**Low self-driving robot that carries pallet stands**

**Who needs it, and why**
- Warehouses that keep pallets and totes on floor stands and now fetch them with hand trucks.
- The robot drives under a stand, lifts it, carries it off and sets it down. Aisles are narrow, so the stand must keep its heading while the robot turns beneath it.

**Load and stand**
- 600 kg including the stand. Its centre lies up to 750 mm above the floor and 80 mm off the robot's middle.
- Four corner posts, 750 mm clear on all four sides, open at floor level. Underside at 300 mm.
- The feet must rise at least 30 mm.
- Code labels lie on the floor and under each stand; the robot reads both.

**Performance**
- 1.8 m/s loaded.
- Full lift in 4 s; a quarter turn of the stand against the robot in 3 s.
- 8 h shifts, with automatic charging in pauses at a 48 V dock. Exposed contacts must be dead away from the dock.

**Site**
- Dry indoor concrete with hollows up to 2 mm under one wheel.
- Ramps of 3 degrees, driven loaded, over foot and crest.

**Safety and recovery**
- ISO 3691-4. Stopping for people to PL d, in both directions of travel.
- A robot with a flat battery can be rolled away by hand.

**Business**
- 1,000 a year.
- Build cost aim: 6,500 euros.
- Own mass at most 160 kg, for mezzanine floors and goods lifts.
- Processes and suppliers are open.

# The design

**What the posts fix**

1. **Outline.** Posts 750 mm apart both ways leave a circle of 750 × √2 = 1,060 mm for turning. A square-cornered body of 940 × 660 needs 1,149 mm. I bow the ends at 750 mm radius and round the corners at 110. Over the contact strips the robot then sweeps 999 mm.

2. **Height.** The top lies at 275.5 mm lowered and 340 raised, a stroke of 64.5. That passes under the stand by 24.5 and lifts it by 40.

3. **Drive.** Two fixed wheels, 180 mm in diameter and 594 apart, stand on the line through the turntable's axis, so robot and stand turn about one centre. Two steered drive units could also move sideways, but need four motors for travel instead of two. The cost aim rules them out.

**Keeping the drive wheels loaded on a ramp**

4. **Hinged chassis.** Casters stand 310 mm ahead of and behind the axle. With a rigid frame at the foot of a 3 degree ramp, the drive wheels would hang about 310 × tan 3° / 2 = 8 mm up, more than the casters' 6 mm of spring travel. So the front casters sit on a sub-frame hinged at x 108. The foot asks (310 − 20) × tan 3° = 15.2 mm over a 182 mm lever, or 4.8 degrees of the 5 available. The crest asks about 6 of 6.5 loaded.

5. **Where the load enters.** The rear lift legs stand on the main frame at x −200, the front ones on the sub-frame at x 270, near its casters. A centred payload puts 2.5 kN on the front legs; driving forward, with the wheels trailing 20 mm behind their swivels, 162/182 of that goes to the front casters and the rest to the hinge. Each drive wheel gets 0.85 kN of payload, about 1.3 kN with the robot's weight. Grip is 2 × 1.3 × 0.6 = 1.56 kN. A stop at 1 m/s² down the ramp needs 740 × (1 + 0.51) = 1.12 kN.

**Lifting and turning**

6. **Four knees, one motor.** Four screw jacks would fit, but need four screws, nuts and guides and a drive that keeps them level. I use folding knees with 65 mm arms, joined by tie rods and pulled by two cranks of 25 mm throw. One 400 W motor serves all four corners, which the cost aim favours. Side links hold the lifted base lengthwise.

7. **Dead centres at both ends.** The cranks turn 174 degrees from one dead centre to the other, so an overrun meets nothing. Raised, the knees are only 5.7 mm off straight and the load runs down the arms. The hard point is low down, where I estimate 8.9 kN in each crank rod. One 20 mm dowel between the rods holds the reducer: 17.8 kN / 314 mm² = 57 MPa of shear.

8. **Turntable above the lift.** There it turns at every height. A four-point slewing ring carries the offset load's 600 × 9.81 × 0.08 = 471 N m in one bearing. Its 110 mm bore leaves room for the camera that reads the stand's label; a second camera looks down through the floor.

**Each axis: need against supply**
- Wheel: climbing loaded takes 380 N of slope and about 145 N of rolling drag, so 525 × 0.09 / 2 = 24 N m each. The drive gives 2.39 × 14 × 0.93 = 31 rated and 90 peak. The reducer takes 4 kN radially.
- Lift: about 290 N m at the crank without friction (estimate). The drive gives 1.27 × 320 × 0.85 = 345 rated, and the reducer is rated 400. Each end of the reducer is rated 12 kN against 8.9 with the load centred; a load 80 mm to one side puts 8.9 × (1 + 80/110) = 15.4 on one end, as the rods pull 110 mm off the middle. The reducer needs stronger output bearings; their size, and its hold against twisting, have to be worked out and tested.
- Turntable: a load 850 mm square has 72 kg m², and a quarter turn in 3 s takes 0.70 rad/s², or 50 N m plus friction. The drive gives 150 rated.

**Materials and processes at 1,000 a year**
- Main frame, sub-frame, lifted base, top plate: sand-cast A356, heat-treated to T6 and milled. A 10 mm aluminium floor weighs 27 kg/m², 6 mm steel plate 47. Pads, caster towers and ribs come with the casting. Dies for a frame 907 mm long would not pay back. Draft, feed webs and milling stock shape the walls.
- Arms, rods, links, posts: laser-cut S355, faced both sides so each stack keeps its end play, eyes reamed or bored.
- Shafts and plain pins: hardened ground bar in dry PTFE-lined bushes. The stepped front knee pin, crank shaft and cranks are 42CrMo4, machined and ground.
- Pinion: 42CrMo4, hobbed.
- Wheel hubs: cast iron with moulded polyurethane tyres.
- Hinge and pivot blocks: milled 6061.
- Spacers and limit sleeves: turned S235.
- Caster beam and plates: laser-cut S355. Shelves, tray, strap, guards and most brackets: bent DC01.
- Covers and wheel housings: moulded PC-ABS V0, with draft, 2.5 to 3 mm walls and screw bosses. One skin serves both ends. Lenses: moulded PC.
- Mat, plugs, seals and pads: die-cut rubber.
- Charge contacts: turned brass on an acetal insulator.

**Bought**
- Four servos with brakes, four reducers, slewing ring, rod bearings.
- Four sprung twin-wheel casters, 300 kg each, on disc springs.
- 48 V 30 Ah battery, isolator, fuses, contactor, converter, servo drives.
- Safety laser, rear range sensors, contact strips, stop buttons, safety controller, computer, cameras.
- Printed rating plate.

**Cables**
- Battery, isolator, fuses and contactor stand together at the rear, so the 48 V runs stay short. No traction power goes to a cover.
- Four leads reach the lifted base through one free loop between two clips.
- Each cover shell has one connector with a service loop.
- The battery's charging port has one input for the dock and one for a hand charger in the rescue socket, each behind a diode of its own. With a shared input the hand charger would make the dock contacts live.

**Order of assembly**
1. Press in bushes, bearings and dowels; bond the floor camera's pane.
2. Join the frames at the hinge; fit casters and hinge stops.
3. Fit floor camera and cable bridge while the centre is open.
4. Bolt down the lower arms and the lift drive.
5. Build the lifted base on the bench with ring, turning drive and camera. Set it on a jig and slide the links on from the sides.
6. Fit wheel drives, wheels, battery, shelves and looms.
7. Fit strips, shells, arches, top plate, mat and rating plate.

For service the rear shell slides off at any lift height. Fuses change from outside with the lift down. The front shell comes off after the top plate.

**Check against the brief**
- 600 kg, 80 mm off centre, 750 high: not met to one side, where the lift reducer is too weak; the rest is to be tested. I estimate that the rear casters still carry about 0.3 kN together when braking down the ramp. The lifted base is the most stressed casting: an estimated 133 MPa at 930 N m sideways, about twice the offset load's moment, against a yield near 165.
- Posts: met with the top plate turned lengthwise, 45 mm free each side driving in and 30 when turning. Across the robot, the 760 mm plate would not pass, so it is turned before driving in.
- Stand height and 30 mm lift: 40 by geometry. With springs and tyres pressed in I expect about 35 at the lowest foot; to be tested.
- Stand keeps its heading: met, as the turntable is endless, but only while the robot turns no faster than the turntable's 90 degrees a second.
- Labels: both cameras have a clear view; reading to be tested.
- 1.8 m/s: met, 3,000 / 14 rpm gives 2.0.
- Lift in 4 s: 3.1 s plus ramps; to be timed.
- Quarter turn in 3 s: met on torque, and on speed with a peak of 2 × 90 / 3 = 60 degrees a second of the drive's 90.
- 8 h: to be tested. 1.44 kWh allows 180 W on average before charging. In pauses the dock can give 48 × 20 = 960 W; docking by itself is to be tested.
- Dock contacts dead: met by the charging port's two diodes, both while the robot works and while a hand charger feeds the rescue socket.
- Ramp: to be tested loaded. By geometry the hinge has only 0.2 degrees spare at the foot.
- 2 mm hollows: to be tested. I expect 3 mm to be the limit, because the casters are stiff.
- ISO 3691-4 and PL d: not met in reverse, the rest to be assessed. The rear range sensors are very small for this duty, and their 60 degree fields meet only 234 / tan 30° = 405 mm behind them, about 300 behind the contact strip, so a leg close behind the middle isn't seen. A type with proven PL d and a wider field must be chosen, and room made for it. The front laser, drawn 60 mm square, is also smaller than usual safety scanners; its type and space have to be settled too. With the top raised, a finger can reach a little of crank and pinion, so the ring and pinion guards must close those gaps. Fingers also reach the rear knees through the rear deck's slot, which is open by (170 − 116) / 2 = 27 mm on each side of the lifted base's tail; it needs a cover that lets the turning drive and its cables rise and sink. The shapes of guards and cover have to be worked out.
- Hand recovery: a rescue socket and button open the brakes; push force to be tested.
- Mass: not shown. I estimate 140 kg of the 160 allowed, but without the stronger reducer, longer guards, slot cover and larger sensors; all parts have to be summed with these before release.
- Cost: not costed; parts and assembly have to be priced against the 6,500 euros before release. One lift motor, two travel motors, sand castings and laser-cut links serve it.
- The hinge has no lock, so a load outside the stated offset can tip the main frame onto its nose. So the rating plate gives the permitted load and the limits of its centre: 600 kg with the stand, 80 mm off the middle, 750 above the floor. It lies in a window of the top mat, where it can be read before a load is taken up. But the robot takes up stands by itself, and nothing in the model checks their load. This stays open: a check on the robot or where stands are loaded must be settled with the buyer.

**Overloaded crank bearings, open gaps, a blind spot**

The model below still has the 12 kN reducer, the short guards, the open deck slot, the small rear sensors and the small front laser. All five hold up its release, and so does the open question of how the load is checked.

design.py (build123d, millimetres) builds the pieces and their assembly, and ends with product, the parts list, where each made piece names the folder of its shop programs. Its other words: bodies: what moves as one, the first standing still; joins: how the copies of a body hold; joints: a tree, each at 0 in the pose drawn; stops: copies that meet at the end of a range; loops: pins that close a linkage; couples: gears, screws, belts and cables; rolls: how it runs on the floor; springs: their two ends; cables: drawn only; order: each copy with the way it comes from, and how far; show: about six seconds of the product at work; along: threaded on before the wire is fixed; carries: the load of its use; yearly: how many are made in a year; spec: the ratings, loads, sizes and flows of such a product; drives: what moves each axis; tools: tool points with their payload. Part 1 of 5:

FILE: design.py
"""Under-ride lifting robot for 600 kg: hinged chassis, knee lift, turntable."""
from collections import defaultdict, namedtuple
from functools import cache
from math import acos, asin, atan2, cos, degrees, hypot, pi, radians, sin, sqrt, tan

from build123d import *


# ---- Covers. The plan outline is given at SKIN_Z; all walls lean in from there.
HALF_L, HALF_W, END_R, CORNER_R, LEAN = 456, 322, 750, 110, 1.5
SKIN_Z, BAND_Z, BELT_Z, BROW_Z, DECK_Z = 74, 99, 195, 208, 220
WALL, POCKET_WALL, BEVEL, SEAM, DRAFT = 3, 2.5, 22, 0.5, 1.5
INSIDE_R, ROOT_R, SHUT_OFF = 1.5, 0.8, 3  # corners between walls; roots of bosses and pockets; lean of edges where the mould's halves meet
GATE_RELIEF = (12, 1, 0.8)  # width, depth and lip of a pocket that takes the vestige of the next piece's gate
FASCIA_X_LOW, FASCIA_X_HIGH, SKIN_CORNER_R = 340, 335, 5
ARCH_R, ARCH_BORE_R, ARCH_PROUD, SILL_X = 121, 100, 5, 305
SILL_SCREW_X, SILL_SCREW_Z = (-260, -180, 180, 260), 44
LENS_ANGLE, LENS_W, LENS_Z, LENS_FLUTE_Y = 40, 22, 102, 6
SLOT_Z, SLOT_H, SLOT_HALF = 115, 16, 258
STOP_Y, STOP_Z, STOP_POCKET_D, STOP_FLOOR_X = -240, 150, 46, 398
BUTTONS = ((-155, 162), (-118, 162), (-81, 162), (105, 172), (70, 146), (112, 143))  # y, z
LIT_BUTTONS, BUTTON_POCKET_D = (0, 3), 21
OVAL_W, OVAL_H, OVAL_Z, OVAL_FLOOR_X = 96, 42, 160, 448
FLAP_Y, FLAP_Z, FLAP_W, FLAP_H = 160, 162, 48, 36
DOCK_W, ISOLATOR_Y, ISOLATOR_FLOOR_X = 130, 185, 412
SERVICE_POCKET, SERVICE_Z, RESCUE_Z, RELEASE_Z = (35, 56, 6), 158, 146, 174  # one pocket for the fuses, one for rescue socket and brake release
LIGHT_X, LIGHT_Y, LIGHT_Z, LIGHT_PITCH, LIGHT_SIZE = 371, 283, 147, 72, (82, 14)
SKIN_SCREWS = [(x, s * 304) for x in (95, 190, 285) for s in (1, -1)]
FASCIA_SCREW_Y, FASCIA_SCREW_INSET, LUG_Z = (-205, -58, 58, 205), 22, BELT_Z - 0.5
WELLS, WELL_Z = ((130, 286), (310, 282)), 200
OPENING_AF, MOTOR_SLOT_X, MOTOR_SLOT_W = 260, -312, 170
STRIP_Z, STRIP_H, STRIP_OUT, STRIP_ANGLE, STRIP_SCREWS = 50, 36, 14, 72, (-62, -14, 0, 14, 62)
# The antenna carrier faces the turntable's axis from a plinth on the rear deck, 5 outside the circle that the plate's corners sweep.
MAST_R, MAST_ANGLE, MAST_Z, MAST_SIZE, MAST_PITCH, MAST_BOSS_Z, MAST_LEAD = 431, 10, DECK_Z + 0.5, (22, 140, 48), 100, 32, 14
PUCK_X, PUCK_D, PUCK_H = 392, 52, 18
SIGN_INSET, SIGN_W, SIGN_ANGLE, SIGN_DEPTH = 42, 27, 10, 0.5
HOOD_X, HOOD_W, HOOD_H, HOOD_SCREW_X, HOOD_PITCH, HOOD_BOSS_Z = 264, 66, 75, 250, 40, 45

# ---- Top plate, raised
PLATE_HALF_L, PLATE_HALF_W, PLATE_END_R, PLATE_CORNER_R = 380, 313, 560, 90
TOP_Z, MAT_T, PLATE_SKIN, PLATE_RIM_Z, PLATE_HUB_Z = 340, 3, 7, 318, 297
EYE_D, PLUG_D, PLUG_PCD, PLUGS = 106, 24, 200, 8
PLATE_HUB_R, PLATE_RING_R, PLATE_RIBS, RIB_T, RIB_FILLET = 113, 225, 12, 10, 3.5
LABEL_X, LABEL_SIZE = -282, (82, 130)

# ---- Wheels
WHEEL_R, WHEEL_W, WHEEL_Y, HUB_R = 90, 44, 297, 82
WHEEL_PCD, WHEEL_SCREWS, WHEEL_PILOT, WEB_Z, WEB_T = 72, 8, 40, 6, 10
BADGE_SIZE, BADGE_R = (36, 16, 3), 27
HUB_FLUTES, FLUTE_R, FLUTE_DEPTH = 12, 5, 2
HOUSE_R, HOUSE_DEPTH, HOUSE_BORE, HOUSE_PITCH = 97.3, 48, 92, (60, 84)

# ---- Frames and casters
CLEAR_Z, FLOOR_Z, PAD_Z, RIB_Z, RIM_STEP_Z, RIM_Z, RIM_INSET, RIM_T = 25, 35, 38, 55, 68, 80, 3.5, 8
WELL_HALF, WELL_Y = 98, 264
# Each side member stands as high as the rim. It runs inboard of the wheel drive, turns out ahead of it and runs on beside the sub frame into the nose.
MEMBER_Y, MEMBER_T, MEMBER_START_X, MEMBER_TURN_X, MEMBER_END_X, MEMBER_OUT_Y = 153, 16, -138, (53, 71), (250, 270), 262
WINDOW_X, WINDOW_END_X, WINDOW_Y, TONGUE_X, TONGUE_Y = 170, 392, (238, 249, 261), 326, 100
# The underside of the nose rises at the angle of the steepest ramp, which it clears by 7.
NOSE_X, RAMP = 330, 3
# The foot of that ramp asks 4.8 degrees of the hinge; its crest asks 4.8 empty and 6 loaded.
HINGE_X, HINGE_Z, HINGE_Y, HINGE_D, HINGE_UP, HINGE_DOWN = 108, 84, 170, 25, 5, 6.5
BLOCK_W, CHEEK_Y, HINGE_GROOVE = 25, (196.5, 226.5), (20, 6.5)
CASTER_X, FRONT_CASTER_Y, REAR_CASTER_Y = 310, 182, 234
CASTER_H, CASTER_R, CASTER_TRAIL, CASTER_PITCH = 85, 31.5, 20, 56
# The front flanges stand cornerwise, and beam and towers are cut back beside them, where the front knees fold down.
CASTER_TURN, TOWER_NOTCH = {1: 45, -1: 0}, 9
# Each caster's wheels hang on a sprung arm, so the chassis rolls with the drive wheels and keeps both of them loaded.
SWING_X, SWING_ANGLE, FORK_HEAD_Z, TOE_X, TOE_Z, HEEL_X = 22, 8, CASTER_H - 15, 34, CASTER_R + 10, (5, -8)
# Its spring is a stack of discs DIN 2093 A 25, in nested pairs that face each other in turn, shimmed to its preload
DISC_D, DISC_BORE, DISC_T, DISC_H, DISC_PAIRS, DISC_PLAY = 25, 12.2, 1.5, 2.05, 10, 0.3
SPRING_SEAT_X, SPRING_Z, SPRING_PRELOAD, SPRING_GUIDE_L = 49, 56, 0.2, 33
SPRING_FREE = DISC_PAIRS * (DISC_H + DISC_T)
SPRING_SIZE = (DISC_D, DISC_BORE, SPRING_FREE - SPRING_PRELOAD)
SPRING_X = SPRING_SEAT_X - SPRING_SIZE[2]
TOWER_R, TOWER_WALL, TOWER_PITCH, CASTER_PLATE, CASTER_PLATE_T = 71, 8, 102, 120, 10
LIMIT_X, LIMIT_Y, LIMIT_BOSS_Z, LIMIT_RING, LIMIT_SLEEVE, LIMIT_SLOT = 345, 50, 51, (32, 14, 6), 72, (23, 17)
DRIVE_Y, DRIVE_PAD_Z = 225, 42
EDGE_BREAK = 0.4  # on the cut edges under both frames

# ---- Lift
# By end, 1 is the front. The front knees stand close to the front casters, so that little of their load bears on the hinge:
# with 600 kg centred 850 high the tyres slip before the rear casters lift, and in a stop of 1 m/s2 the load may lie 160 forward.
PIVOT_X, STROKE, LOWER_Z, UPPER_Z = {1: 270, -1: -200}, 64.5, 55, 184.5
# The throw gives the stroke from one dead centre to the other, so the cranks can overrun either end and meet nothing.
ARM, ROD, THROW, CRANK_Z, CRANK_D, SHAFT_D, SIDE_LINK = 65, 320, 25, 98, 28, 35, 342
# Arms, rods and posts are faced on both sides to 0.05, which leaves each stack its end play.
PIN_D, EYE_R, ARM_T, ROD_T, ROD_W, CRANK_T, FLANGE_T, END_PLAY = 20, 18, 15, 10, 24, 20, 1.5, 0.5
# Flanged bushes to ISO 3547 run on f7 pins, and the chamfer of each seat takes the radius under the flange
PIN_PLAY, BUSH_FILLET = 0.03, 1.5
# Each crank rod eye holds a spherical plain bearing GE 20 to ISO 12240-1: outside, sphere, widths of inner and outer ring
ROD_BEARING_D, SPHERE_D, SPHERE_W, CRANK_ROD_T, ROD_EYE_R = 35, 29, 16, 12, 24
# One pin runs through the left and the right knee. At the rear the crank rod pulls midway between the arms and the tie rod;
# at the front the tie rod pulls between the two arms, and the pin is thicker between the lower ones, which pass inboard of the casters.
CRANK_Y, TIE_Y, KNEE_BARREL_D = 82, 128, 30
SPHERE_Y = CRANK_Y + CRANK_T
LOWER_Y = {1: 91, -1: SPHERE_Y - END_PLAY - 2 * ARM_T - FLANGE_T}
UPPER_Y = {1: TIE_Y + ROD_T + FLANGE_T, -1: SPHERE_Y - END_PLAY - ARM_T}
LINK_Y = UPPER_Y[1] + ARM_T + FLANGE_T
POST_Y = LINK_Y + ROD_T + FLANGE_T
PIVOT_BLOCK_Y = {end: y - FLANGE_T - BLOCK_W / 2 for end, y in LOWER_Y.items()}
SHEAR_DOWEL_D, SHEAR_DOWEL_L = 20, 35
POST_FOOT, POST_BOLTS, POST_DOWELS = 66, 56, 42
WASHER_D, WASHER_T = 32, 3
REST_Y, REST_H, REST_GAP = 58, 15, 2
BASE_ENDS, BASE_HALF_W, BASE_Z, BASE_SKIN, BASE_LOW_Z, BASE_PAD_Z, LUG_W = (-224, 292), 153, 202, 6, 169, 210, 24
CROWN_Z, TAIL_X, TAIL_W, LUG_MOUTH = 206, -297, 116, 3
# The ring stands on a hollow box that bridges the lift reducer: half its plan, its top and its wall
PEDESTAL, PEDESTAL_Z, PEDESTAL_WALL = [(-102, 62), (-68, 96), (72, 96), (100, 68)], 259, 9

# ---- Turntable
MODULE, RING_TEETH, PINION_TEETH, GEAR_Z, GEAR_W, BACKLASH = 2.5, 92, 20, 269, 20, 0.15
RING_Z, RING_PCD, RING_SCREWS, RING_BORE = 264, 136, 12, 110
PINION_X, TURN_DRIVE_Z = -MODULE * (RING_TEETH + PINION_TEETH) / 2, 239
SHAFT_RELIEF = (22, 1)  # spot face in the base, under the end of the turning reducer's output shaft
GUARD_AF, GUARD_H, GUARD_T, GUARD_SCREW = 244, 84, 1.5, (36, 108)

# ---- Electrics
SHEET_T, BEND_R = 2, 2
# The pack: 15 prismatic cells of 30 Ah, each 100 x 20.5 x 144, stand in a row 308 long, with the manager's board along their front
BATTERY_X, BATTERY_SIZE, BATTERY_SOCKET_Y, STRAP_X, STRAP_SCREW_Y = -361, (120, 318, 166), 138, -333, 184
TRAY_SCREWS = [(BATTERY_X + x, y) for x in (-35, 35) for y in (-100, 100)]
SHELF_X, SHELF_Y, SHELF_Z, SHELF_L, SHELF_SCREW_X, UNIT_Y, UNIT_PITCH = 177, 269, 152, 130, 224, 222, (110, 60)
BOARD_SIZE, BOARD_T, BOARD_LIFT = (124, 84), 1.6, 8
BOARD_PLUGS = {"supply": (-55, 14), "drives": (-55, -12), "battery": (-34, 36), "rear lights": (-7, 36), "front lights": (7, 36), "buttons": (30, 36),
               "switches": (-32, -36), "sounder": (-10, -36), "computer": (55, -8), "safety": (55, 10)}
SAFETY_SIZE, SAFETY_PITCH = (84, 52, 40), 60
CONNECTOR_SIZE, SHELL_PLUG_AT, FRAME_PLUG_X, FRAME_PLUG_Z = (46, 20, 12), (362, 190), 190, 120
RANGER_X, RANGER_Z, RANGER_PITCH = -359, 115, 42
LASER_X, LASER_Z, LASER_FEET_Y, LASER_PITCH = 408, 53, 48, 40
CAMERA_H, CAMERA_FOOT_Y, CAMERA_FOOT_PITCH, CAMERA_PITCH = 56, {1: -39, -1: -60}, 20, 24  # by the way that the camera looks
# The floor camera sees 88 x 134 of the floor, through a pane that is bonded into a rebate and shuts the bay
VIEW_SIZE, VIEW_R, PANE_SIZE, PANE_T, PANE_PLAY = (54, 82), 6, (65, 93), 3, 0.5
LAMP_D, LAMP_H, GLASS_D, GLASS_T, WELL_SEAL_D = 44, 32, 26, 2, 120
SENSOR_X, SENSOR_PAD_Z, SENSOR_L, SENSOR_GAP, BRACKET_T, HOME_Z = -172, 57, 30, 5, 3, 296
LOOP_X, LOOP_Y, CLIP_D, CLIP_REACH, CLIP_T = -287, 45, 16, 14, 1.5
GROMMET_D, STRAP_PAD, STRAP_SQUEEZE = 12, (280, 26, 3), 0.6
# Contactor, converter and fuses stand on the rear caster plates, where they are reached with the lift down and the power off.
CONTACTOR_PITCH, CONVERTER_PITCH, FUSE_SIZE, FUSE_LID_X, FUSE_POST = 62, 80, (58, 28, 50), -404, 35
CONVERTER_X = (CONVERTER_PITCH - CONTACTOR_PITCH) / 2 - CASTER_X
SOUNDER_AT, SOUNDER_PITCH = (412, -115), 46

# ---- Bought drives: flange, bolt circle, pilot, shaft, lengths of stator, brake and encoder
Servo = namedtuple("Servo", "flange pcd pilot shaft screw stator brake encoder")
SERVO_750, SERVO_400 = Servo(80, 90, 70, 19, 6, 96, 32, 22), Servo(60, 70, 50, 14, 5, 68, 26, 16)
# Half length and half height of the case, its width and nose along the output, the motor face, bolts, output bearings, ratio, the motor's offset along the output
Reducer = namedtuple("Reducer", "servo half width nose face bolts screw bearing ratio offset")
WHEEL_GEAR = Reducer(SERVO_750, 48, 82, 23, 68, (80, 62), 8, (40, 68, 15), 14, 0)
LIFT_GEAR = Reducer(SERVO_400, 60, 2 * CRANK_Y - 2, 0, 120, (98, 142), 8, (50, 80, 16), 320, 51.5)  # reaches from crank to crank, and its two bearings alone carry the shaft
TURN_GEAR = Reducer(SERVO_400, 32, 58, 0, 46, (52, 52), 5, (20, 37, 9), 30, 0)

PITCH = {3: 0.5, 4: 0.7, 5: 0.8, 6: 1.0, 8: 1.25, 10: 1.5}
CLEARANCE = {3: 3.4, 4: 4.5, 5: 5.5, 6: 6.6, 8: 9}

# ---- Places that follow from the sizes
SLOPE = tan(radians(LEAN))
CORNER_Y = HALF_W - CORNER_R
END_ANGLE = degrees(asin(CORNER_Y / (END_R - CORNER_R)))
CORNER_X = HALF_L - END_R + (END_R - CORNER_R) * cos(radians(END_ANGLE))
KNEE_Z = (LOWER_Z + UPPER_Z) / 2
KNEE_BACK = sqrt(ARM**2 - (KNEE_Z - LOWER_Z) ** 2)
CRANK_X = PIVOT_X[-1] - KNEE_BACK + sqrt((ROD - THROW) ** 2 - (KNEE_Z - CRANK_Z) ** 2)  # dead centre when raised
POST_Z = UPPER_Z - STROKE / 2
POST_X = PIVOT_X[1] - sqrt(SIDE_LINK**2 - (STROKE / 2) ** 2)
KNEE_LOW_Z = KNEE_Z - STROKE / 2
# Lowered, the rear knee pin stays clear of two rests, on which it lies only while the crank rods are off.
REST_X, REST_Z = PIVOT_X[-1] - sqrt(ARM**2 - (KNEE_LOW_Z - LOWER_Z) ** 2), KNEE_LOW_Z - PIN_D / 2 - REST_GAP - REST_H - SHEET_T
RESTS = [(REST_X, REST_Y), (REST_X, -REST_Y)]
SENSOR_Y, SENSOR_Z = TIE_Y + ROD_T + SENSOR_GAP, (KNEE_LOW_Z - ROD_W / 2 + 1.5, KNEE_Z + ROD_W / 2 - 1.5)  # the left tie rod's edges reach the lift switches 3 before each end
PLATE_Z = TOP_Z - MAT_T
CASTER_TOP = CASTER_H + CASTER_PLATE_T

X, Y, Z = Vector(1, 0, 0), Vector(0, 1, 0), Vector(0, 0, 1)
SIDES = (1, -1)
CUT, KEEP, ASIDE = Mode.SUBTRACT, Mode.INTERSECT, Mode.PRIVATE
ON_BASE = (Align.CENTER, Align.CENTER, Align.MIN)


# ======== Features that many pieces share
Bore = namedtuple("Bore", "at way d depth kind blind", defaults=("drill", False))  # kind: drill, spot, ream or tap


def rod(d, start, way, length, mode=Mode.ADD):
    """A cylinder from start along way."""
    with Locations(Plane(start, z_dir=way)):
        Cylinder(d / 2, length, align=ON_BASE, mode=mode)


def drill(holes):
    """Cuts a table of holes; a blind thread has its core hole three pitches deeper."""
    sizes = defaultdict(list)
    for h in holes:
        sizes[h.d, h.depth].append(Plane(h.at, z_dir=h.way))
        if h.kind == "tap" and h.blind:
            sizes[core_d(h.d), h.depth + 3 * PITCH[h.d]].append(Plane(h.at, z_dir=h.way))
    tools = [place * Cylinder(d / 2, depth, align=ON_BASE, mode=ASIDE) for (d, depth), places in sizes.items() for place in places]
    tools += [Plane(Vector(h.at) + h.way * h.depth, z_dir=h.way) * Cone(h.d / 2, 0, 0.3 * h.d, align=ON_BASE, mode=ASIDE) for h in holes if h.kind in ("spot", "ream") and h.blind]
    if tools:
        add(tools, mode=CUT)


def lead_ins(bores):
    """Chamfers both mouths of each bore."""
    for h in bores:
        for at, way in ((Vector(h.at), h.way), (Vector(h.at) + h.way * h.depth, -h.way)):
            with Locations(Plane(at, z_dir=way)):
                Cone(h.d / 2 + LEAD_IN, h.d / 2 - LEAD_IN, 2 * LEAD_IN, align=ON_BASE, mode=CUT)


def core_d(d):
    return round(d - PITCH[d] + 0.01, 1)


def grid(dx, dy, x=0, y=0):
    return [(x + i * dx / 2, y + j * dy / 2) for i in (SIDES if dx else (0,)) for j in (SIDES if dy else (0,))]


def polar(r, angle):
    return r * cos(radians(angle)), r * sin(radians(angle))


def circle_of(pcd, count, start=0):
    return [polar(pcd / 2, start + 360 * k / count) for k in range(count)]


def other_side(corners):
    return [(c[0], -c[1], *c[2:]) for c in corners[::-1]]


def both_sides(half):
    return half + other_side(half)


def shape(points, plane=Plane.XY):
    """A closed outline; a corner with a third number is rounded by that radius."""
    with BuildSketch() as s:
        corners = [p[:2] for p in points]
        area = sum(a[0] * b[1] - a[1] * b[0] for a, b in zip(corners, corners[1:] + corners[:1]))
        Polygon(*(corners if area > 0 else corners[::-1]), align=None)
        for p in points:
            if len(p) > 2 and p[2]:
                fillet(s.vertices().sort_by_distance((p[0], p[1], 0))[0], p[2])
    return plane * s.sketch


def patch(w, h, r=0, at=(0, 0), plane=Plane.XY):
    """A rectangle with round corners, a slot or a circle."""
    with BuildSketch(plane) as s:
        with Locations(at):
            if w == h == 2 * r:
                Circle(r)
            elif 2 * r == min(w, h):
                SlotOverall(max(w, h), min(w, h), rotation=0 if w > h else 90)
            elif r:
                RectangleRounded(w, h, r)
            else:
                Rectangle(w, h)
    return s.sketch


def level(z):
    return Plane.XY.offset(z)


def drafted(sketch, way, length, taper, mode=Mode.ADD):
    """Extrudes a sketch with sides that lean in by taper."""
    with BuildPart() as p:
        extrude(sketch, length, dir=way)
        if taper:
            draft(p.faces().filter_by(lambda f: abs(f.normal_at().dot(way)) < 0.5), Plane(sketch.vertices()[0], z_dir=way), taper)
    return add(p.part, mode=mode)


def slab(w, h, z0, z1, r=0, at=(0, 0), mode=Mode.ADD, taper=0):
    """A patch drawn at z0 and extruded to z1."""
    return drafted(patch(w, h, r, at, level(z0)), Z if z1 > z0 else -Z, abs(z1 - z0), taper, mode)


def turned(profile, mode=Mode.ADD, at=(0, 0)):
    """Revolves (radius, z) corners about the upright through at."""
    return revolve(shape(profile, Plane((*at, 0), x_dir=X, z_dir=-Y)), Axis((*at, 0), Z), mode=mode)


def boss(at, d, z_tip, z_root, draft=DRAFT, mode=Mode.ADD):
    """A round boss or core pin, d across at its tip."""
    return turned([(0, z_tip), (d / 2, z_tip), (d / 2 + abs(z_root - z_tip) * tan(radians(draft)), z_root), (0, z_root)], mode, at)


def outline(z, inset=0.0, half_l=HALF_L, half_w=HALF_W, end_r=END_R, corner_r=CORNER_R):
    """The plan of body or plate: straight sides, bowed ends, round corners."""
    y = half_w - inset
    x = half_l - end_r + sqrt((end_r - inset) ** 2 - y**2)
    with BuildSketch(level(z)) as s:
        with BuildLine():
            for k in SIDES:
                ThreePointArc((k * x, -k * y), (k * (half_l - inset), 0), (k * x, k * y))
                Line((k * x, k * y), (-k * x, k * y))
        make_face()
        fillet(s.vertices(), corner_r - inset)
    return s.sketch


def lean(z, inset=0.0):
    """How far the leaning wall stands outside the plan outline at that height."""
    return -inset - (z - SKIN_Z) * SLOPE


def hull(inset, z0, z1, mode=Mode.ADD):
    drafted(outline(z0, -lean(z0, inset)), Z, z1 - z0, LEAN, mode)


def rim_axis(angle):
    return Vector(HALF_L - END_R, 0) if abs(angle) <= END_ANGLE else Vector(CORNER_X, CORNER_Y if angle > 0 else -CORNER_Y)


def rim_plane(angle):
    """The section plane where the outline faces that way: x outward, y up."""
    out = Vector(*polar(1, angle))
    return Plane(rim_axis(angle) + out * (END_R if abs(angle) <= END_ANGLE else CORNER_R), x_dir=out, z_dir=out.cross(Z))


def wrap(section, last=90, from_x=None):
    """Runs a section of (outward, z) corners round one end of the body, and back along both sides to from_x."""
    for a, b in ((-last, -END_ANGLE), (-END_ANGLE, END_ANGLE), (END_ANGLE, last)):
        revolve(shape(section, rim_plane(a)), Axis(rim_axis((a + b) / 2), Z), b - a)
    for s in SIDES if from_x is not None else ():
        extrude(shape(section, rim_plane(s * 90)), CORNER_X - from_x, dir=-X)


def face_x(y, z, inset=0.0):
    """Where the end wall lies."""
    if abs(y) <= (END_R + lean(z, inset)) * sin(radians(END_ANGLE)):
        return HALF_L - END_R + sqrt((END_R + lean(z, inset)) ** 2 - y**2)
    return CORNER_X + sqrt((CORNER_R + lean(z, inset)) ** 2 - (abs(y) - CORNER_Y) ** 2)


def across(points, half, mode=Mode.ADD):
    """Extrudes (x, z) corners to both sides."""
    extrude(shape(points, Plane.XZ), half, both=True, mode=mode)


# ======== Covers
FASCIA_SCREWS = [(face_x(y, SKIN_Z, FASCIA_SCREW_INSET), y) for y in FASCIA_SCREW_Y]
DECK_SCREWS = [(x, s * y) for x, y in WELLS for s in SIDES]
COVER_PILOT, BOARD_PILOT = 2.8, 2.3  # core holes for tapping screws of 3.5 and 2.9


def arch_room(mode):
    """What the wheel arches take out of skins and decks."""
    r = ARCH_R + SEAM
    with BuildSketch(Plane.XZ) as s:
        with BuildLine():
            side_x, side_z = polar(r, SHUT_OFF)
            foot = side_x + (WHEEL_R + side_z) * tan(radians(SHUT_OFF))
            ThreePointArc((side_x, WHEEL_R + side_z), (0, WHEEL_R + r), (-side_x, WHEEL_R + side_z))
            Polyline((-side_x, WHEEL_R + side_z), (-foot, 0), (foot, 0), (side_x, WHEEL_R + side_z))
        make_face()
    extrude(s.sketch, HALF_W + 100, both=True, mode=mode)


def brow(depth, z0=BELT_Z):
    """The deck's edge, so far under its outer face: upright, bevel, flat."""
    back = depth * 0.26
    return [(lean(z0, depth), z0), (lean(BROW_Z, depth), BROW_Z - depth * 0.6, 8 - depth),
            (lean(BROW_Z) - BEVEL - back, DECK_Z - depth, 20 - depth), (-50, DECK_Z - depth)]


def octagon(flats, r=0):
    return [(*p, r) for p in circle_of(flats / cos(pi / 8), 8, 22.5)]


@cache
def under_deck(depth):
    """All that lies so far under the deck's outer face."""
    with BuildPart() as p:
        wrap(brow(depth) + [(-50, BELT_Z)], from_x=-60)
        extrude(outline(BELT_Z, 45), DECK_Z - depth - BELT_Z, dir=Z)
    return p.part


MAST = Rot(0, 0, -MAST_ANGLE) * Pos(MAST_R, 0, MAST_Z)  # on the deck; x outward


@cache
def deck_body(front, depth):
    """The same, with the antenna carrier's plinth on the rear deck."""
    with BuildPart() as p:
        add(under_deck(depth))
        if not front:
            grow = 2 - depth
            with BuildPart() as plinth:
                drafted(patch(MAST_SIZE[0] + 2 * grow, MAST_SIZE[1] + 2 * grow, 5 + grow, plane=Plane(MAST).offset(-depth)), -Z, 16, -2)
                if depth == WALL:
                    fillet(plinth.edges().group_by(Axis.Z)[-1], INSIDE_R)
    return p.part


def sign_seat():
    """The bowed recess for the warning sign, with a land for the puck antenna."""
    with BuildPart() as p:
        revolve(patch(SIGN_W, 2 * SIGN_DEPTH, 0, (-SIGN_INSET - SIGN_W / 2, DECK_Z), rim_plane(-SIGN_ANGLE)), Axis(rim_axis(0), Z), 2 * SIGN_ANGLE)
        rod(PUCK_D + 4, (PUCK_X, 0, DECK_Z - WALL), Z, 2 * WALL, CUT)
    return p.part


def lens_seats():
    """A shallow notch in the brow round the head of each lens."""
    with BuildPart() as p:
        for s in SIDES:
            corner = Plane(Pos(CORNER_X, s * CORNER_Y, BROW_Z - WALL) * Rot(0, 0, s * LENS_ANGLE))
            drafted(patch(27, LENS_W + 3, 1.5, (CORNER_R, 0), corner), Z, DECK_Z - BROW_Z, -3)
        add(under_deck(SEAM), mode=CUT)
    return p.part


def gate_relief(mode):
    """A pocket in the deck's lower edge over the fascia's gate, behind a lip that hides it."""
    wide, deep, lip = GATE_RELIEF
    slab(2 * WALL, wide, BELT_Z, BELT_Z + deep, 1, (face_x(0, BELT_Z, lip) - WALL, 0), mode, SHUT_OFF)


def deck(front):
    with BuildPart() as wells:  # for the screws
        add([boss(at, 19, WELL_Z, DECK_Z - 1.5, mode=ASIDE) for at in DECK_SCREWS])
        fillet(wells.edges().group_by(Axis.Z)[0], WALL)
    with BuildPart() as well_bores:
        add([boss(at, 14, WELL_Z + WALL, DECK_Z + 1, mode=ASIDE) for at in DECK_SCREWS])
        fillet(well_bores.edges().group_by(Axis.Z)[0], ROOT_R)
    with BuildPart() as bosses:  # for skin and fascia
        for at in SKIN_SCREWS + FASCIA_SCREWS:
            boss(at, 7, BELT_Z if at in SKIN_SCREWS else LUG_Z, DECK_Z, 0.5)
        drill([Bore((*at, LUG_Z), Z, COVER_PILOT, DECK_Z - LUG_Z) for at in SKIN_SCREWS + FASCIA_SCREWS])
        add(deck_body(front, WALL / 2), mode=KEEP)
    with BuildPart() as p:
        add(deck_body(front, 0))
        add(deck_body(front, WALL), mode=CUT)
        split(bisect_by=Plane.YZ.offset(2 * SEAM))
        arch_room(CUT)
        add([bosses.part, wells.part])
        fillet(p.edges(Select.NEW).filter_by(lambda e: min(hypot((e @ 0).X - x, (e @ 0).Y - y) for x, y in SKIN_SCREWS + FASCIA_SCREWS) > COVER_PILOT), ROOT_R)
        add(lens_seats(), mode=CUT)
        add(well_bores.part, mode=CUT)
        gate_relief(CUT)
        drill([Bore((*at, WELL_Z), Z, 7.5, WALL) for at in DECK_SCREWS])
        extrude(shape(octagon(OPENING_AF, 12), level(DECK_Z - WALL)), WALL, mode=CUT)
        if front:
            slab(HOOD_W + 18, HOOD_W + 18, DECK_Z - WALL, DECK_Z, 12, (HOOD_X, 0), CUT)
            add(sign_seat(), mode=CUT)
            rod(12.5, (PUCK_X, 0, DECK_Z - WALL), Z, WALL, CUT)
        else:
            slab(-2 * MOTOR_SLOT_X, MOTOR_SLOT_W, DECK_Z - WALL, DECK_Z, 20, mode=CUT)
            drill([Bore((MAST * Pos(*at)).position, -Z, 4, WALL) for at in grid(0, MAST_PITCH)])
            extrude(patch(10, 6, 3, (2 - MAST_LEAD, 0), Plane(MAST)), -WALL - 1, mode=CUT)  # takes the antenna's lead, and the vestige of the carrier's gate
    return p.part


@cache
def make_front_deck():
    return deck(True)


@cache
def make_rear_deck():
    return deck(False)


def fascia_room(gap, mode):
    """The part of the end that the fascia takes."""
    run = (FASCIA_X_HIGH - FASCIA_X_LOW) / (BELT_Z - BAND_Z)
    across([(FASCIA_X_LOW - gap, BAND_Z, 8 + gap), (HALF_L + 20, BAND_Z), (HALF_L + 20, BELT_Z + 10), (FASCIA_X_HIGH - gap + 10 * run, BELT_Z + 10)], HALF_W + 10, mode)


def root_below(z):
    """The corners that round the underside of a ledge into the wall."""
    low = z - INSIDE_R - 0.5
    return [(lean(z, WALL), z, INSIDE_R), (lean(low, WALL - 0.1), low), (-2, low)]


@cache
def make_skin():
    """The orange wrap: two side panels and the band under the fascia."""
    with BuildPart() as p:
        under = BELT_Z - WALL
        wrap([(0, SKIN_Z), (lean(BELT_Z), BELT_Z), (-25, BELT_Z), (-25, under), (lean(under, WALL), under, 1.5), (-WALL, SKIN_Z)], from_x=0)
        arch_room(CUT)
        slab(140, 3 * HALF_W, BAND_Z, DECK_Z, mode=CUT, taper=DRAFT)  # blunts the tips over the arch
        fascia_room(SEAM, CUT)
        tip = FASCIA_X_HIGH - SEAM
        across([(tip - 12, BELT_Z + 0.5), (tip, BELT_Z, SKIN_CORNER_R), (tip + 1, BELT_Z - 12), (tip + 12, BELT_Z + 12)], HALF_W, CUT)  # rounds each panel's upper corner
        wrap([(-2, BAND_Z), (-12, BAND_Z), (-12, BAND_Z - WALL), *root_below(BAND_Z - WALL)], last=62)  # ledge for the fascia
        drill([Bore((*at, BELT_Z), -Z, 4, WALL) for at in SKIN_SCREWS])
    return p.part


def button_x(y, z, w=BUTTON_POCKET_D):
    """The flat floor of a shallow pocket in the bowed fascia."""
    return round(face_x(abs(y) + w / 2, z) - 2)


def fascia_pockets(front):
    """Width, height, corner radius, y, z and floor of each pocket, and the holes in that floor: (z, d, the part that it takes)."""
    d, b = STOP_POCKET_D, BUTTON_POCKET_D
    pockets = [(d, d, d / 2, STOP_Y, STOP_Z, STOP_FLOOR_X, [(STOP_Z, 22.3, "Stop button")])]  # 22.3 panel hole to IEC 60947-5-1
    if not front:  # charging contacts, isolator and fuses stand on the frame and look through
        return pockets + [(DOCK_W, OVAL_H, OVAL_H / 2, 0, OVAL_Z, OVAL_FLOOR_X, []), (d, d, d / 2, ISOLATOR_Y, STOP_Z, ISOLATOR_FLOOR_X, [(STOP_Z, d - 4, None)]),
                          (*SERVICE_POCKET, REAR_CASTER_Y, SERVICE_Z, STOP_FLOOR_X, []),
                          (*SERVICE_POCKET, -ISOLATOR_Y, SERVICE_Z, ISOLATOR_FLOOR_X, [(RESCUE_Z, 22.3, "Rescue socket"), (RELEASE_Z, 12.3, "Brake release button")])]
    pockets += [(OVAL_W, OVAL_H, OVAL_H / 2, 0, OVAL_Z, OVAL_FLOOR_X, [(OVAL_Z, 16, None)])]
    pockets += [(b, b, b / 2, y, z, button_x(y, z), [(z, 12.3, "Lit button" if k in LIT_BUTTONS else "Push button")]) for k, (y, z) in enumerate(BUTTONS)]
    return pockets + [(FLAP_W, FLAP_H, 5, FLAP_Y, FLAP_Z, button_x(FLAP_Y, FLAP_Z, FLAP_W), [(FLAP_Z, 22.3, "Service socket")])]


def pocket(w, h, r, y, z, floor, grow, mode):
    """A drafted pocket in the fascia, grown on all sides. Its floor's edge is rounded, and so is the back of a deep one."""
    with BuildPart() as p:
        drafted(patch(w + 2 * grow, h + 2 * grow, r + grow, (y, z), Plane.YZ.offset(floor - grow)), X, 40, -DRAFT)
        if not grow or floor <= ISOLATOR_FLOOR_X:
            fillet(p.edges().group_by(Axis.X)[0], max(grow, ROOT_R))
    return add(p.part, mode=mode)


LIGHT_SCREWS = [(s * LIGHT_Y, LIGHT_Z + k * LIGHT_PITCH / 2) for s in SIDES for k in SIDES]


def on_inner_wall(edge):
    x, y, z = edge @ 0.5
    return abs(x - face_x(y, z, WALL)) < 0.02


def fascia(front):
    with BuildPart() as bosses:  # for the light boards
        for at in LIGHT_SCREWS:
            drafted(patch(6, 6, 3, at, Plane.YZ.offset(LIGHT_X)), X, 26, -1)
        drill([Bore((LIGHT_X, *at), X, BOARD_PILOT, 26) for at in LIGHT_SCREWS])
    with BuildPart() as room:
        hull(WALL, SKIN_Z, DECK_Z)
        add([pocket(*size, POCKET_WALL, ASIDE) for *size, holes in fascia_pockets(front)], mode=CUT)
        fillet(room.edges(Select.NEW).filter_by(on_inner_wall), ROOT_R)
        add([drafted(patch(16, WALL - 0.12, 0.5, (y, LUG_Z - WALL / 2), Plane.YZ.offset(x - 6)), X, 40, -0.6, ASIDE) for x, y in FASCIA_SCREWS], mode=CUT)  # slotted lugs under the deck
        fillet(room.edges(Select.NEW).filter_by(on_inner_wall), ROOT_R)
    with BuildPart() as p:
        hull(-1, BAND_Z - 1, BELT_Z)
        add(room.part, mode=CUT)
        add([drafted(patch(3.8, 6, 0, (y, LUG_Z - 1), Plane.YZ.offset(x + 2)), -X, 10, -1, ASIDE) for x, y in FASCIA_SCREWS], mode=CUT)
        add(bosses.part)
        sill = SLOT_Z - SLOT_H / 2
        wrap([(-2, sill + 0.3), (lean(sill + 0.3, WALL - 0.1), sill + 0.3), (lean(sill - 0.5, WALL), sill - 0.5, ROOT_R), (-13, sill - 1), (-13, sill - 3), *root_below(sill - 3.4)], last=28)  # sill of the laser slot
        hull(0, BAND_Z - 2, BELT_Z + 1, KEEP)
        fascia_room(0, KEEP)
        add([pocket(*size, 0, ASIDE) for *size, holes in fascia_pockets(front)], mode=CUT)
        drill([Bore((floor, y, z), -X, d, WALL) for *size, y, middle, floor, holes in fascia_pockets(front) for z, d, part in holes])
        drafted(patch(2 * SLOT_HALF, SLOT_H - 1, 4, (0, SLOT_Z + 0.5), Plane.YZ.offset(390)), X, 70, -0.6, CUT)
        for w, h, r, y, z, floor, holes in fascia_pockets(front):
            if not holes:  # open all over
                extrude(patch(w - 3, h - 3, r - 1.5, (y, z), Plane.YZ.offset(floor)), -WALL, mode=CUT)
        for s in SIDES:  # windows behind the lenses
            drafted(patch(9, LIGHT_PITCH - 14, 2, (s * LIGHT_Y, LIGHT_Z), Plane.YZ.offset(LIGHT_X)), X, 35, -1, CUT)
    return p.part


@cache
def make_front_fascia():
    return fascia(True)


@cache
def make_rear_fascia():
    return fascia(False)


@cache
def make_lens():
    """An upright strip on the corner that hooks over the brow. Origin: the corner's centre."""
    r, rise = CORNER_R, (DECK_Z - BROW_Z) / BEVEL
    top = r + lean(BROW_Z)
    with BuildPart() as p:
        section = [(r + lean(LENS_Z), LENS_Z), (r + lean(LENS_Z) + WALL, LENS_Z), (top + WALL, BROW_Z + 1.8, 6),
                   (top - 8, BROW_Z + 8 * rise + 3.4), (top - 8, BROW_Z + 8 * rise), (top, BROW_Z, 3)]
        revolve(shape(section, Plane.XZ.rotated((0, 0, -10))), Axis.Z, 20)
        extrude(shape([(r - 20, -LENS_W / 2 - 1), (r + 10, -LENS_W / 2 + 0.5), (r + 10, LENS_W / 2 - 0.5), (r - 20, LENS_W / 2 + 1)]), DECK_Z, mode=KEEP)
        for s in SIDES:  # two flutes along its face
            rod(3, (r + lean(BAND_Z) + WALL + 1, s * LENS_FLUTE_Y, BAND_Z), Z - X * SLOPE, DECK_Z - BAND_Z, CUT)
    return p.part


@cache
def make_wheel_arch():
    """Flared arch with a sill to each side. Origin: on the axle in the side's face; z outward, y up."""
    back, low = -RIM_INSET, CLEAR_Z - WHEEL_R
    a, b = ARCH_BORE_R, ARCH_R
    section = [(b, back), (b - 0.2, 0.5, 1.5), (a + 0.4, ARCH_PROUD + 0.6, 2.5), (a, back), (a + 2.8, back), (a + 3.1, ARCH_PROUD - 3, 1), (b - 2.9, -1.7), (b - 2.8, back)]
    with BuildPart() as p:
        revolve(shape(section, Plane.XZ), Axis.Z, 180)
        for s in SIDES:
            extrude(shape([(s * c[0], *c[1:]) for c in section], Plane.XZ), -low, dir=-Y)
            extrude(shape([(s * (b - 2), low), (s * SILL_X, low, 4), (s * SILL_X, SKIN_Z - SEAM - WHEEL_R), (s * (b - 2), SKIN_Z - SEAM - WHEEL_R)], level(back)), WALL)
        drill([Bore((x, SILL_SCREW_Z - WHEEL_R, back), Z, 6.2, WALL) for x in SILL_SCREW_X])
    return p.part


def cup(w, d, h, r, crown, screws, boss_z):
    """A moulded cap, open below, with screw bosses that hang from its top."""
    with BuildPart() as room:
        slab(w - 5, d - 5, 0, h - 2.5, r - 2.5, taper=1)
        fillet(room.edges().group_by(Axis.Z)[-1], max(crown - 2.5, 0.5))
    with BuildPart() as p:
        slab(w, d, 0, h, r, taper=1)
        fillet(p.edges().group_by(Axis.Z)[-1], crown)
        add(room.part, mode=CUT)
        for at in screws:
            boss(at, 7, boss_z, h - 2, 0.5)
            turned([(0, boss_z), (COVER_PILOT / 2, boss_z), (COVER_PILOT / 2, boss_z + 11.5), (COVER_PILOT / 2 - 0.21, h - 3.2), (0, h - 3.2)], CUT, at)
    return p.part


@cache
def make_antenna_carrier():
    return cup(*MAST_SIZE, 5, 2.5, grid(0, MAST_PITCH), MAST_BOSS_Z)


@cache
def make_switch_hood():
    with BuildPart() as p:
        add(cup(HOOD_W, HOOD_W, HOOD_H, 11, 7, grid(0, HOOD_PITCH, HOOD_SCREW_X - HOOD_X), HOOD_BOSS_Z))
        rod(12.5, (0, 0, HOOD_H), -Z, WALL, CUT)
    return p.part


def strip_screw(angle):
    """Where a contact strip's screw enters the frame, and the way out."""
    plane = rim_plane(angle)
    return plane.from_local_coords((lean(STRIP_Z, RIM_INSET), STRIP_Z, 0)), (plane.x_dir + Z * SLOPE).normalized()


@cache
def make_contact_strip():
    """Two-ribbed safety edge on its rail, bought bent to the end."""
    z0, z1, out = STRIP_Z - STRIP_H / 2, STRIP_Z + STRIP_H / 2, STRIP_OUT
    with BuildPart() as p:
        wrap([(lean(z0, RIM_INSET), z0), (out, z0, 8), (out, STRIP_Z - 2, 6), (out - 7, STRIP_Z), (out, STRIP_Z + 2, 6), (out, z1, 9), (lean(z1, RIM_INSET), z1)], last=STRIP_ANGLE)
        for at, way in map(strip_screw, STRIP_SCREWS):
            rod(CLEARANCE[4], at - way, way, 6, CUT)
            rod(8, at + way * 4, way, 20, CUT)
    return p.part


# ======== Top plate
def plate_outline(z, inset=0.0):
    return outline(z, inset, PLATE_HALF_L, PLATE_HALF_W, PLATE_END_R, PLATE_CORNER_R)


PLATE_SEAT_Z = PLATE_Z - 12
PLATE_HOLES = [Bore((*at, PLATE_Z), -Z, d, PLATE_Z - z, "drill", z > PLATE_HUB_Z) for d, z in ((CLEARANCE[8], PLATE_HUB_Z), (15, PLATE_SEAT_Z)) for at in circle_of(PLUG_PCD, PLUGS)]
DOWEL_D, DOWEL_L = 6, 16
DIAMOND_D, DIAMOND_LAND, DIAMOND_W = 5.92, 1, 4.4  # a diamond pin's head lets two holes lie 0.2 nearer or further apart
DIAMOND_SEAT_D, DIAMOND_SEAT_T, DIAMOND_COLLAR_D, DIAMOND_COLLAR_T = 8, 1.5, 7.5, 1.2  # its collar lies in a counterbore, under the piece that it clocks
PLATE_DOWELS = [Bore((*polar(PLUG_PCD / 2, angle), PLATE_HUB_Z), Z, DOWEL_D, 10, "ream", True) for angle in (22.5, 157.5)]  # uneven, so the plate goes on one way only

@cache
def top_plate_casting(stock=0):
    """A skin on a hub, with radial ribs, a ring rib and a rim below."""
    low, roof = PLATE_HUB_Z - 6, PLATE_Z - PLATE_SKIN
    with BuildPart() as bays:
        with BuildSketch(level(roof)) as s:
            add(plate_outline(0, RIB_T))
            Circle(PLATE_RING_R + RIB_T / 2, mode=CUT)
            Circle(PLATE_RING_R - RIB_T / 2)
            Circle(PLATE_HUB_R, mode=CUT)
            with PolarLocations(0, PLATE_RIBS // 2, angular_range=180):
                Rectangle(3 * PLATE_HALF_L, RIB_T, mode=CUT)
            fillet(s.vertices().filter_by(lambda v: min(abs(v.X * b - v.Y * a) for a, b in circle_of(2, PLATE_RIBS)) < RIB_T), RIB_FILLET)
        add([drafted(bay, -Z, roof - low, -2, ASIDE) for bay in s.sketch.faces()])
        fillet(bays.edges().group_by(Axis.Z)[-1], 3)
    with BuildPart() as p:
        drafted(plate_outline(PLATE_Z), -Z, PLATE_Z - PLATE_HUB_Z + stock, 2)
        turned([(PLATE_HUB_R - 3, low), (PLATE_HUB_R - 2, PLATE_HUB_Z + 2), (PLATE_HALF_W - 20, PLATE_RIM_Z), (500, PLATE_RIM_Z), (500, low)], CUT)
        add(bays.part, mode=CUT)
        turned([(EYE_D / 2 + 8, low), (EYE_D / 2 + 9, roof, 4), (PLUG_PCD / 2 - 13, roof, 4), (PLUG_PCD / 2 - 12, low)], CUT)
        boss((0, 0), EYE_D, PLATE_Z, low, mode=CUT)
        boss((HOOD_X, 0), 16, HOME_Z + SENSOR_GAP, roof + 1, 2)  # flag for the home switch
    return p.part


@cache
def make_top_plate():
    with BuildPart() as p:
        add(top_plate_casting())
        drill(PLATE_HOLES + PLATE_DOWELS)
    return p.part


@cache
def make_top_mat():
    with BuildPart() as p:
        extrude(plate_outline(0), MAT_T, dir=Z)
        slab(*LABEL_SIZE, 0, MAT_T, 3, (LABEL_X, 0), CUT)
        drill([Bore((0, 0, 0), Z, EYE_D, MAT_T)] + [Bore((*at, 0), Z, PLUG_D + 1, MAT_T) for at in circle_of(PLUG_PCD, PLUGS)])
    return p.part


@cache
def disc(d, bore, t):
    with BuildPart() as p:
        rod(d, (0, 0, 0), Z, t)
        if bore:
            rod(bore, (0, 0, 0), Z, t, CUT)
    return p.part


def make_mat_plug():
    return disc(PLUG_D, 0, MAT_T)


def make_well_seal():
    """The floor of the plate's eye: it shuts the slewing ring's bore round the camera's lamp."""
    return disc(WELL_SEAL_D, LAMP_D - 0.5, MAT_T)


# ======== Drive wheel: z outward, origin in the middle of the tread
HUB_FACE_Z = WEB_Z + WEB_T
HUB_HOLES = [Bore((*at, HUB_FACE_Z), -Z, CLEARANCE[6], WEB_T) for at in circle_of(WHEEL_PCD, WHEEL_SCREWS, 180 / WHEEL_SCREWS)]
BADGE_DIMPLE = Bore((BADGE_R, 0, HUB_FACE_Z), -Z, CLEARANCE[6], 0.5, "spot", True)  # takes the vestige of the badge's sprue
HUB_JACKS = [Bore((*at, HUB_FACE_Z), -Z, 5, WEB_T, "tap") for at in circle_of(WHEEL_PCD, 4, 45)]  # to press the wheel off its pilot


def hub_profile(stock=0):
    """Half section. The rim is drafted both ways from the web, which holds the tyre sideways."""
    h, mid, land = WHEEL_W / 2, WEB_Z + WEB_T / 2, WHEEL_PCD / 2 + 12
    raw = land - stock * 2 / 1.5
    return [(0, WEB_Z - stock), (raw, WEB_Z - stock), (land + 2, WEB_Z + 1.5, 3), (HUB_R - 9, WEB_Z + 1.5, 4), (HUB_R - 8, -h), (HUB_R - 1, -h), (HUB_R, mid), (HUB_R - 0.3, h),
            (HUB_R - 7, h, 2), (HUB_R - 12, HUB_FACE_Z - 1.5, 4), (land + 2, HUB_FACE_Z - 1.5, 3), (raw, HUB_FACE_Z + stock), (0, HUB_FACE_Z + stock)]


@cache
def hub_casting(stock=0):
    """Flutes across the rim key the tyre against turning"""
    h, mid = WHEEL_W / 2 + 1, WEB_Z + WEB_T / 2
    with BuildPart() as p:
        turned(hub_profile(stock))
        for at in circle_of(2 * (HUB_R + FLUTE_R - FLUTE_DEPTH), HUB_FLUTES, 180 / HUB_FLUTES):
            turned([(0, -h), (FLUTE_R + (h + mid) * SLOPE, -h), (FLUTE_R, mid), (FLUTE_R + (h - mid) * SLOPE, h), (0, h)], CUT, at)
    return p.part


@cache
def make_wheel_hub():
    with BuildPart() as p:
        add(hub_casting())
        rod(WHEEL_PILOT, (0, 0, WEB_Z), Z, 4, CUT)  # pilot for the reducer's flange
        drill(HUB_HOLES + HUB_JACKS + [BADGE_DIMPLE])
    return p.part


@cache
def make_tyre():
    h = WHEEL_W / 2
    with BuildPart() as p:
        turned([(HUB_R - 4, -h), (WHEEL_R - 0.4, -h, 4), (WHEEL_R, 0), (WHEEL_R - 0.4, h, 4), (HUB_R - 4, h)])
        add(hub_casting(), mode=CUT)
    return p.part


HOUSE_LOW, HOUSE_BACK, APRON_W = RIM_Z + 2 - WHEEL_R, HOUSE_DEPTH - POCKET_WALL, 2 * WELL_HALF - 10


def wheel_room(grow, mode=Mode.ADD):
    """The hood's inside, grown on all sides: a half round, drafted along z, with two short legs whose ends lean."""
    r = HOUSE_R + grow
    with BuildSketch() as s:
        with BuildLine():
            ThreePointArc((r, 0), (0, r), (-r, 0))
            Polyline((-r, 0), (-r, -WHEEL_R), (r, -WHEEL_R), (r, 0))
        make_face()
    with BuildPart() as p:
        drafted(s.sketch, Z, HOUSE_BACK + grow, 1)
        fillet(p.faces().sort_by(Axis.Z)[-1].edges().sort_by(Axis.Y)[1:], INSIDE_R + grow)
        split(bisect_by=Plane((0, HOUSE_LOW, 0), z_dir=Y.rotate(Axis.X, -SHUT_OFF)))
    return add(p.part, mode=mode)


@cache
def make_wheel_housing():
    """Hood and back wall that shut the wheel off from the electrics. Origin: on the axle in the mouth; z inward, y up."""
    with BuildPart() as p:
        wheel_room(POCKET_WALL)
        wheel_room(0, CUT)
        slab(APRON_W, WHEEL_R - FLOOR_Z, HOUSE_BACK, HOUSE_DEPTH, 4, (0, (FLOOR_Z - WHEEL_R) / 2))
        drill([Bore((0, 0, HOUSE_BACK), Z, HOUSE_BORE, POCKET_WALL)] + [Bore((*at, HOUSE_BACK), Z, CLEARANCE[4], POCKET_WALL) for at in grid(*HOUSE_PITCH)])
    return p.part


@cache
def make_wheel_badge():
    w, h, t = BADGE_SIZE
    with BuildPart() as p:
        slab(w, h, 0, t, h / 2, taper=3)
        fillet(p.edges().group_by(Axis.Z)[-1], 1)
    return p.part


# ======== Frames
Block = namedtuple("Block", "bore r height half bolts dowels width")
HINGE_BLOCK = Block(HINGE_D + 3, 22, HINGE_Z - PAD_Z, 32, 23, 13, BLOCK_W)
PIVOT_BLOCK = Block(PIN_D, 18, LOWER_Z - PAD_Z, 44, 28, 38, BLOCK_W)
FOOT_T = 12
HINGE_BLOCK_Y = HINGE_Y + BLOCK_W / 2
POST_MID_Y = POST_Y + ARM_T / 2
SENSOR_FEET, ISOLATOR_FEET, CLIP_FOOT = grid(13, 0, SENSOR_X, SENSOR_Y - 22), grid(0, 18, 26 - ISOLATOR_FLOOR_X, -ISOLATOR_Y), (LOOP_X + CLIP_REACH, LOOP_Y)
CAMERA_FEET = {looks: grid(CAMERA_FOOT_PITCH, 0, 0, y) for looks, y in CAMERA_FOOT_Y.items()}
CORNERS = [(i, j) for i in SIDES for j in SIDES]

# Machined pads: x, y, length, width, top
FRAME_PADS = [pad for s in SIDES for pad in (
    (0, s * (DRIVE_Y - 1), 96, 76, DRIVE_PAD_Z), (HINGE_X, s * (HINGE_Y + 11), 62, 22, PAD_Z), (PIVOT_X[-1], s * PIVOT_BLOCK_Y[-1], 85, BLOCK_W, PAD_Z),
    (POST_X, s * POST_MID_Y, 2 * POST_FOOT + 4, 17, PAD_Z), (SHELF_X, s * 284, 120, 28, PAD_Z), (-SHELF_X, s * 284, 120, 28, PAD_Z),
    (BATTERY_X, s * 100, 100, 24, PAD_Z), (LASER_X, s * LASER_FEET_Y, 50, 20, PAD_Z))]
FRAME_PADS += [(SENSOR_X, SENSOR_Y - 7, 26, 46, SENSOR_PAD_Z), (20 - ISOLATOR_FLOOR_X, -ISOLATOR_Y, 22, 30, PAD_Z), (LOOP_X + 5, LOOP_Y, 28, 16, PAD_Z)]
FRAME_PADS += [(*SOUNDER_AT, 16, SOUNDER_PITCH + 16, PAD_Z)]
FRAME_BOSSES = [b for s in SIDES for b in ((LIMIT_X, s * LIMIT_Y, 30, LIMIT_BOSS_Z), (WELLS[1][0], s * WELLS[1][1], 16, CASTER_TOP))]  # x, y, d, top
FRAME_BOSSES += [(*at, 18, REST_Z) for at in RESTS]
# Low webs on the floor carry metal from the nearest wall to each pad or post while it freezes: x, y, length, width
FEED_Z, FEED_W, FEED_RIB_T = PAD_Z - 0.5, 24, 21
FEED_WEBS = [web for s in SIDES for web in (
    (BATTERY_X + 75, s * 100, 60, FEED_W), (BATTERY_X - 62, s * 100, 34, FEED_W), (-SHELF_X, s * 303, 100, 22), (SHELF_X, s * 265, 100, 22),
    (PIVOT_X[-1] - 2, s * PIVOT_BLOCK_Y[-1], 104, FEED_W), (HINGE_X, s * (HINGE_Y - 9), 50, 26), (POST_X, s * (MEMBER_Y + 11), 2 * POST_FOOT - 12, 14),
    (12 - ISOLATOR_FLOOR_X, -ISOLATOR_Y, 50, FEED_W), (LOOP_X + 14, LOOP_Y, 36, FEED_W))]
SUB_PADS = [(PIVOT_X[1], s * PIVOT_BLOCK_Y[1], 86, BLOCK_W, PAD_Z) for s in SIDES]
SUB_REAR_X, SUB_RIB_X, SUB_RIB_Z, HINGE_EYE_W = 184, 213, 58, 40
CROSS_RIB_X, CROSS_RIB_Z, BED_X, BED_Z = (-150, 159), 62, -42, 46
# Seats of lift reducer and floor camera, sunk into the thick bed under the cranks
BED_SEATS = [(CRANK_X, 0, 2 * LIFT_GEAR.half + 6, LIFT_GEAR.width + 6, PAD_Z), (4, -13, 72, 124, PAD_Z)]


def floor_threads(places, d, top=PAD_Z):
    return [Bore((*at, top), -Z, d, top - CLEAR_Z, "tap") for at in places]


def dowel_holes(places, top=PAD_Z, d=DOWEL_D):
    return [Bore((*at, top), -Z, d - 0.02, top - CLEAR_Z, "ream") for at in places]


def collar_seats(holes):
    """The second dowel hole of each pair is counterbored for a diamond pin."""
    return [Bore(h.at, -Z, DIAMOND_SEAT_D, DIAMOND_SEAT_T, "drill", True) for h in [h for h in holes if h.kind == "ream"][1::2]]


def block_holes(block, x, y):
    return floor_threads(grid(2 * block.bolts, 0, x, y), 8) + dowel_holes(grid(2 * block.dowels, 0, x, y))


def tower_screws(x, y):
    """Four round a rear tower; a front one has three, which leaves room for the knee."""
    return [at for at in grid(TOWER_PITCH, TOWER_PITCH, x, y) if x < 0 or at[0] > x or abs(at[1]) > abs(y)]


def caster_screws(x, y):
    return [(x + u, y + v) for u, v in circle_of(CASTER_PITCH * sqrt(2), 4, 45 + CASTER_TURN[1 if x > 0 else -1])]


def tower_threads(x, y):
    return [Bore((*at, CASTER_H), -Z, 8, 18, "tap", True) for at in tower_screws(x, y)]


def sill_screw(x, s, z=SILL_SCREW_Z):
    return Vector(x, s * (HALF_W + lean(z, RIM_INSET)), z - 0.1), (Y * s + Z * SLOPE).normalized()


FRAME_HOLES = [h for s in SIDES for h in (
    floor_threads(grid(*WHEEL_GEAR.bolts, 0, s * DRIVE_Y), 8, DRIVE_PAD_Z) + dowel_holes(grid(WHEEL_GEAR.bolts[0], 0, 0, s * DRIVE_Y), DRIVE_PAD_Z)
    + block_holes(HINGE_BLOCK, HINGE_X, s * HINGE_BLOCK_Y) + block_holes(PIVOT_BLOCK, PIVOT_X[-1], s * PIVOT_BLOCK_Y[-1])
    + floor_threads(grid(2 * POST_BOLTS, 0, POST_X, s * POST_MID_Y), 8) + dowel_holes(grid(2 * POST_DOWELS, 0, POST_X, s * POST_MID_Y))
    + floor_threads([(k * x, s * WELLS[0][1]) for k in SIDES for x in (WELLS[0][0], SHELF_SCREW_X)], 6)
    + floor_threads(grid(30, 0, LASER_X, s * LASER_FEET_Y), 4) + tower_threads(-CASTER_X, s * REAR_CASTER_Y)
    + [Bore((LIMIT_X, s * LIMIT_Y, LIMIT_BOSS_Z), -Z, 8, 17, "tap", True), Bore((WELLS[1][0], s * WELLS[1][1], CASTER_TOP), -Z, 6, 14, "tap", True)])]
# The shear dowel stands midway between the crank rods and takes their whole pull; a diamond pin clocks the reducer about it
LIFT_PIN_Y = LIFT_GEAR.bolts[1] / 2
FRAME_HOLES += floor_threads(grid(*LIFT_GEAR.bolts, CRANK_X), 8) + dowel_holes([(CRANK_X, 0)], d=SHEAR_DOWEL_D) + dowel_holes([(CRANK_X, LIFT_PIN_Y)])
FRAME_HOLES += [Bore((*at, REST_Z), -Z, 8, 16, "tap", True) for at in RESTS] + floor_threads(TRAY_SCREWS, 5)
FRAME_HOLES += floor_threads(CAMERA_FEET[-1] + ISOLATOR_FEET + [CLIP_FOOT] + grid(0, SOUNDER_PITCH, *SOUNDER_AT), 4)
FRAME_HOLES += [Bore((*at, SENSOR_PAD_Z), -Z, 4, 10, "tap", True) for at in SENSOR_FEET] + collar_seats(FRAME_HOLES)
RIM_HOLES = [Bore(at + way, -way, 5, 14, "tap", True) for at, way in (sill_screw(x, s) for x in SILL_SCREW_X for s in SIDES)]
RIM_HOLES += [Bore((at + way).rotate(Axis.Z, end), -way.rotate(Axis.Z, end), 4, 14, "tap", True) for at, way in map(strip_screw, STRIP_SCREWS) for end in (0, 180)]
STRIP_LEADS = [Bore((s * 433.5, s * 112, 56), X * s, GROMMET_D, 14) for s in SIDES]
WAY_X, WAY_Z = 38, 54
RIB_WAYS = [Bore((WAY_X, -MEMBER_Y - MEMBER_T / 2 - 1.5, WAY_Z), Y, GROMMET_D, MEMBER_T + 3)]
# Behind the sills, four threads take eye bolts DIN 580 M10, by which the robot is towed or hoisted
HOIST_X, HOIST_Z = (-282, sum(MEMBER_END_X) / 2), 57
RIM_HOLES += [Bore(at + way, -way, 10, 19, "tap", True) for at, way in (sill_screw(x, s, HOIST_Z) for x in HOIST_X for s in SIDES)]
RIM_HOLES += STRIP_LEADS + RIB_WAYS
SUB_HOLES = [h for s in SIDES for h in block_holes(PIVOT_BLOCK, PIVOT_X[1], s * PIVOT_BLOCK_Y[1]) + tower_threads(CASTER_X, s * FRONT_CASTER_Y)]
SUB_HOLES += collar_seats(SUB_HOLES)
HINGE_BORES = [Bore((HINGE_X, s * CHEEK_Y[1], HINGE_Z), -Y * s, HINGE_D, CHEEK_Y[1] - CHEEK_Y[0], "ream") for s in SIDES]
HINGE_SET_SCREWS = [Bore((HINGE_X, s * sum(CHEEK_Y) / 2, HINGE_Z + HINGE_BLOCK.r), -Z, 6, 13, "tap") for s in SIDES]
# Holes by which the castings are screwed down for milling
FRAME_CLAMPS = [Bore((x, s * y, FLOOR_Z), -Z, CLEARANCE[6], FLOOR_Z - CLEAR_Z) for x, y in ((-400, 50), (-190, 220), (-60, 110), (286, 288)) for s in SIDES]
SUB_CLAMPS = [Bore((*at, FLOOR_Z), -Z, CLEARANCE[6], FLOOR_Z - CLEAR_Z) for at in ((192, 170), (192, -170), (PIVOT_X[1], 0))]
REBATE = (PANE_SIZE[0] + 2 * PANE_PLAY, PANE_SIZE[1] + 2 * PANE_PLAY, VIEW_R + PANE_PLAY)
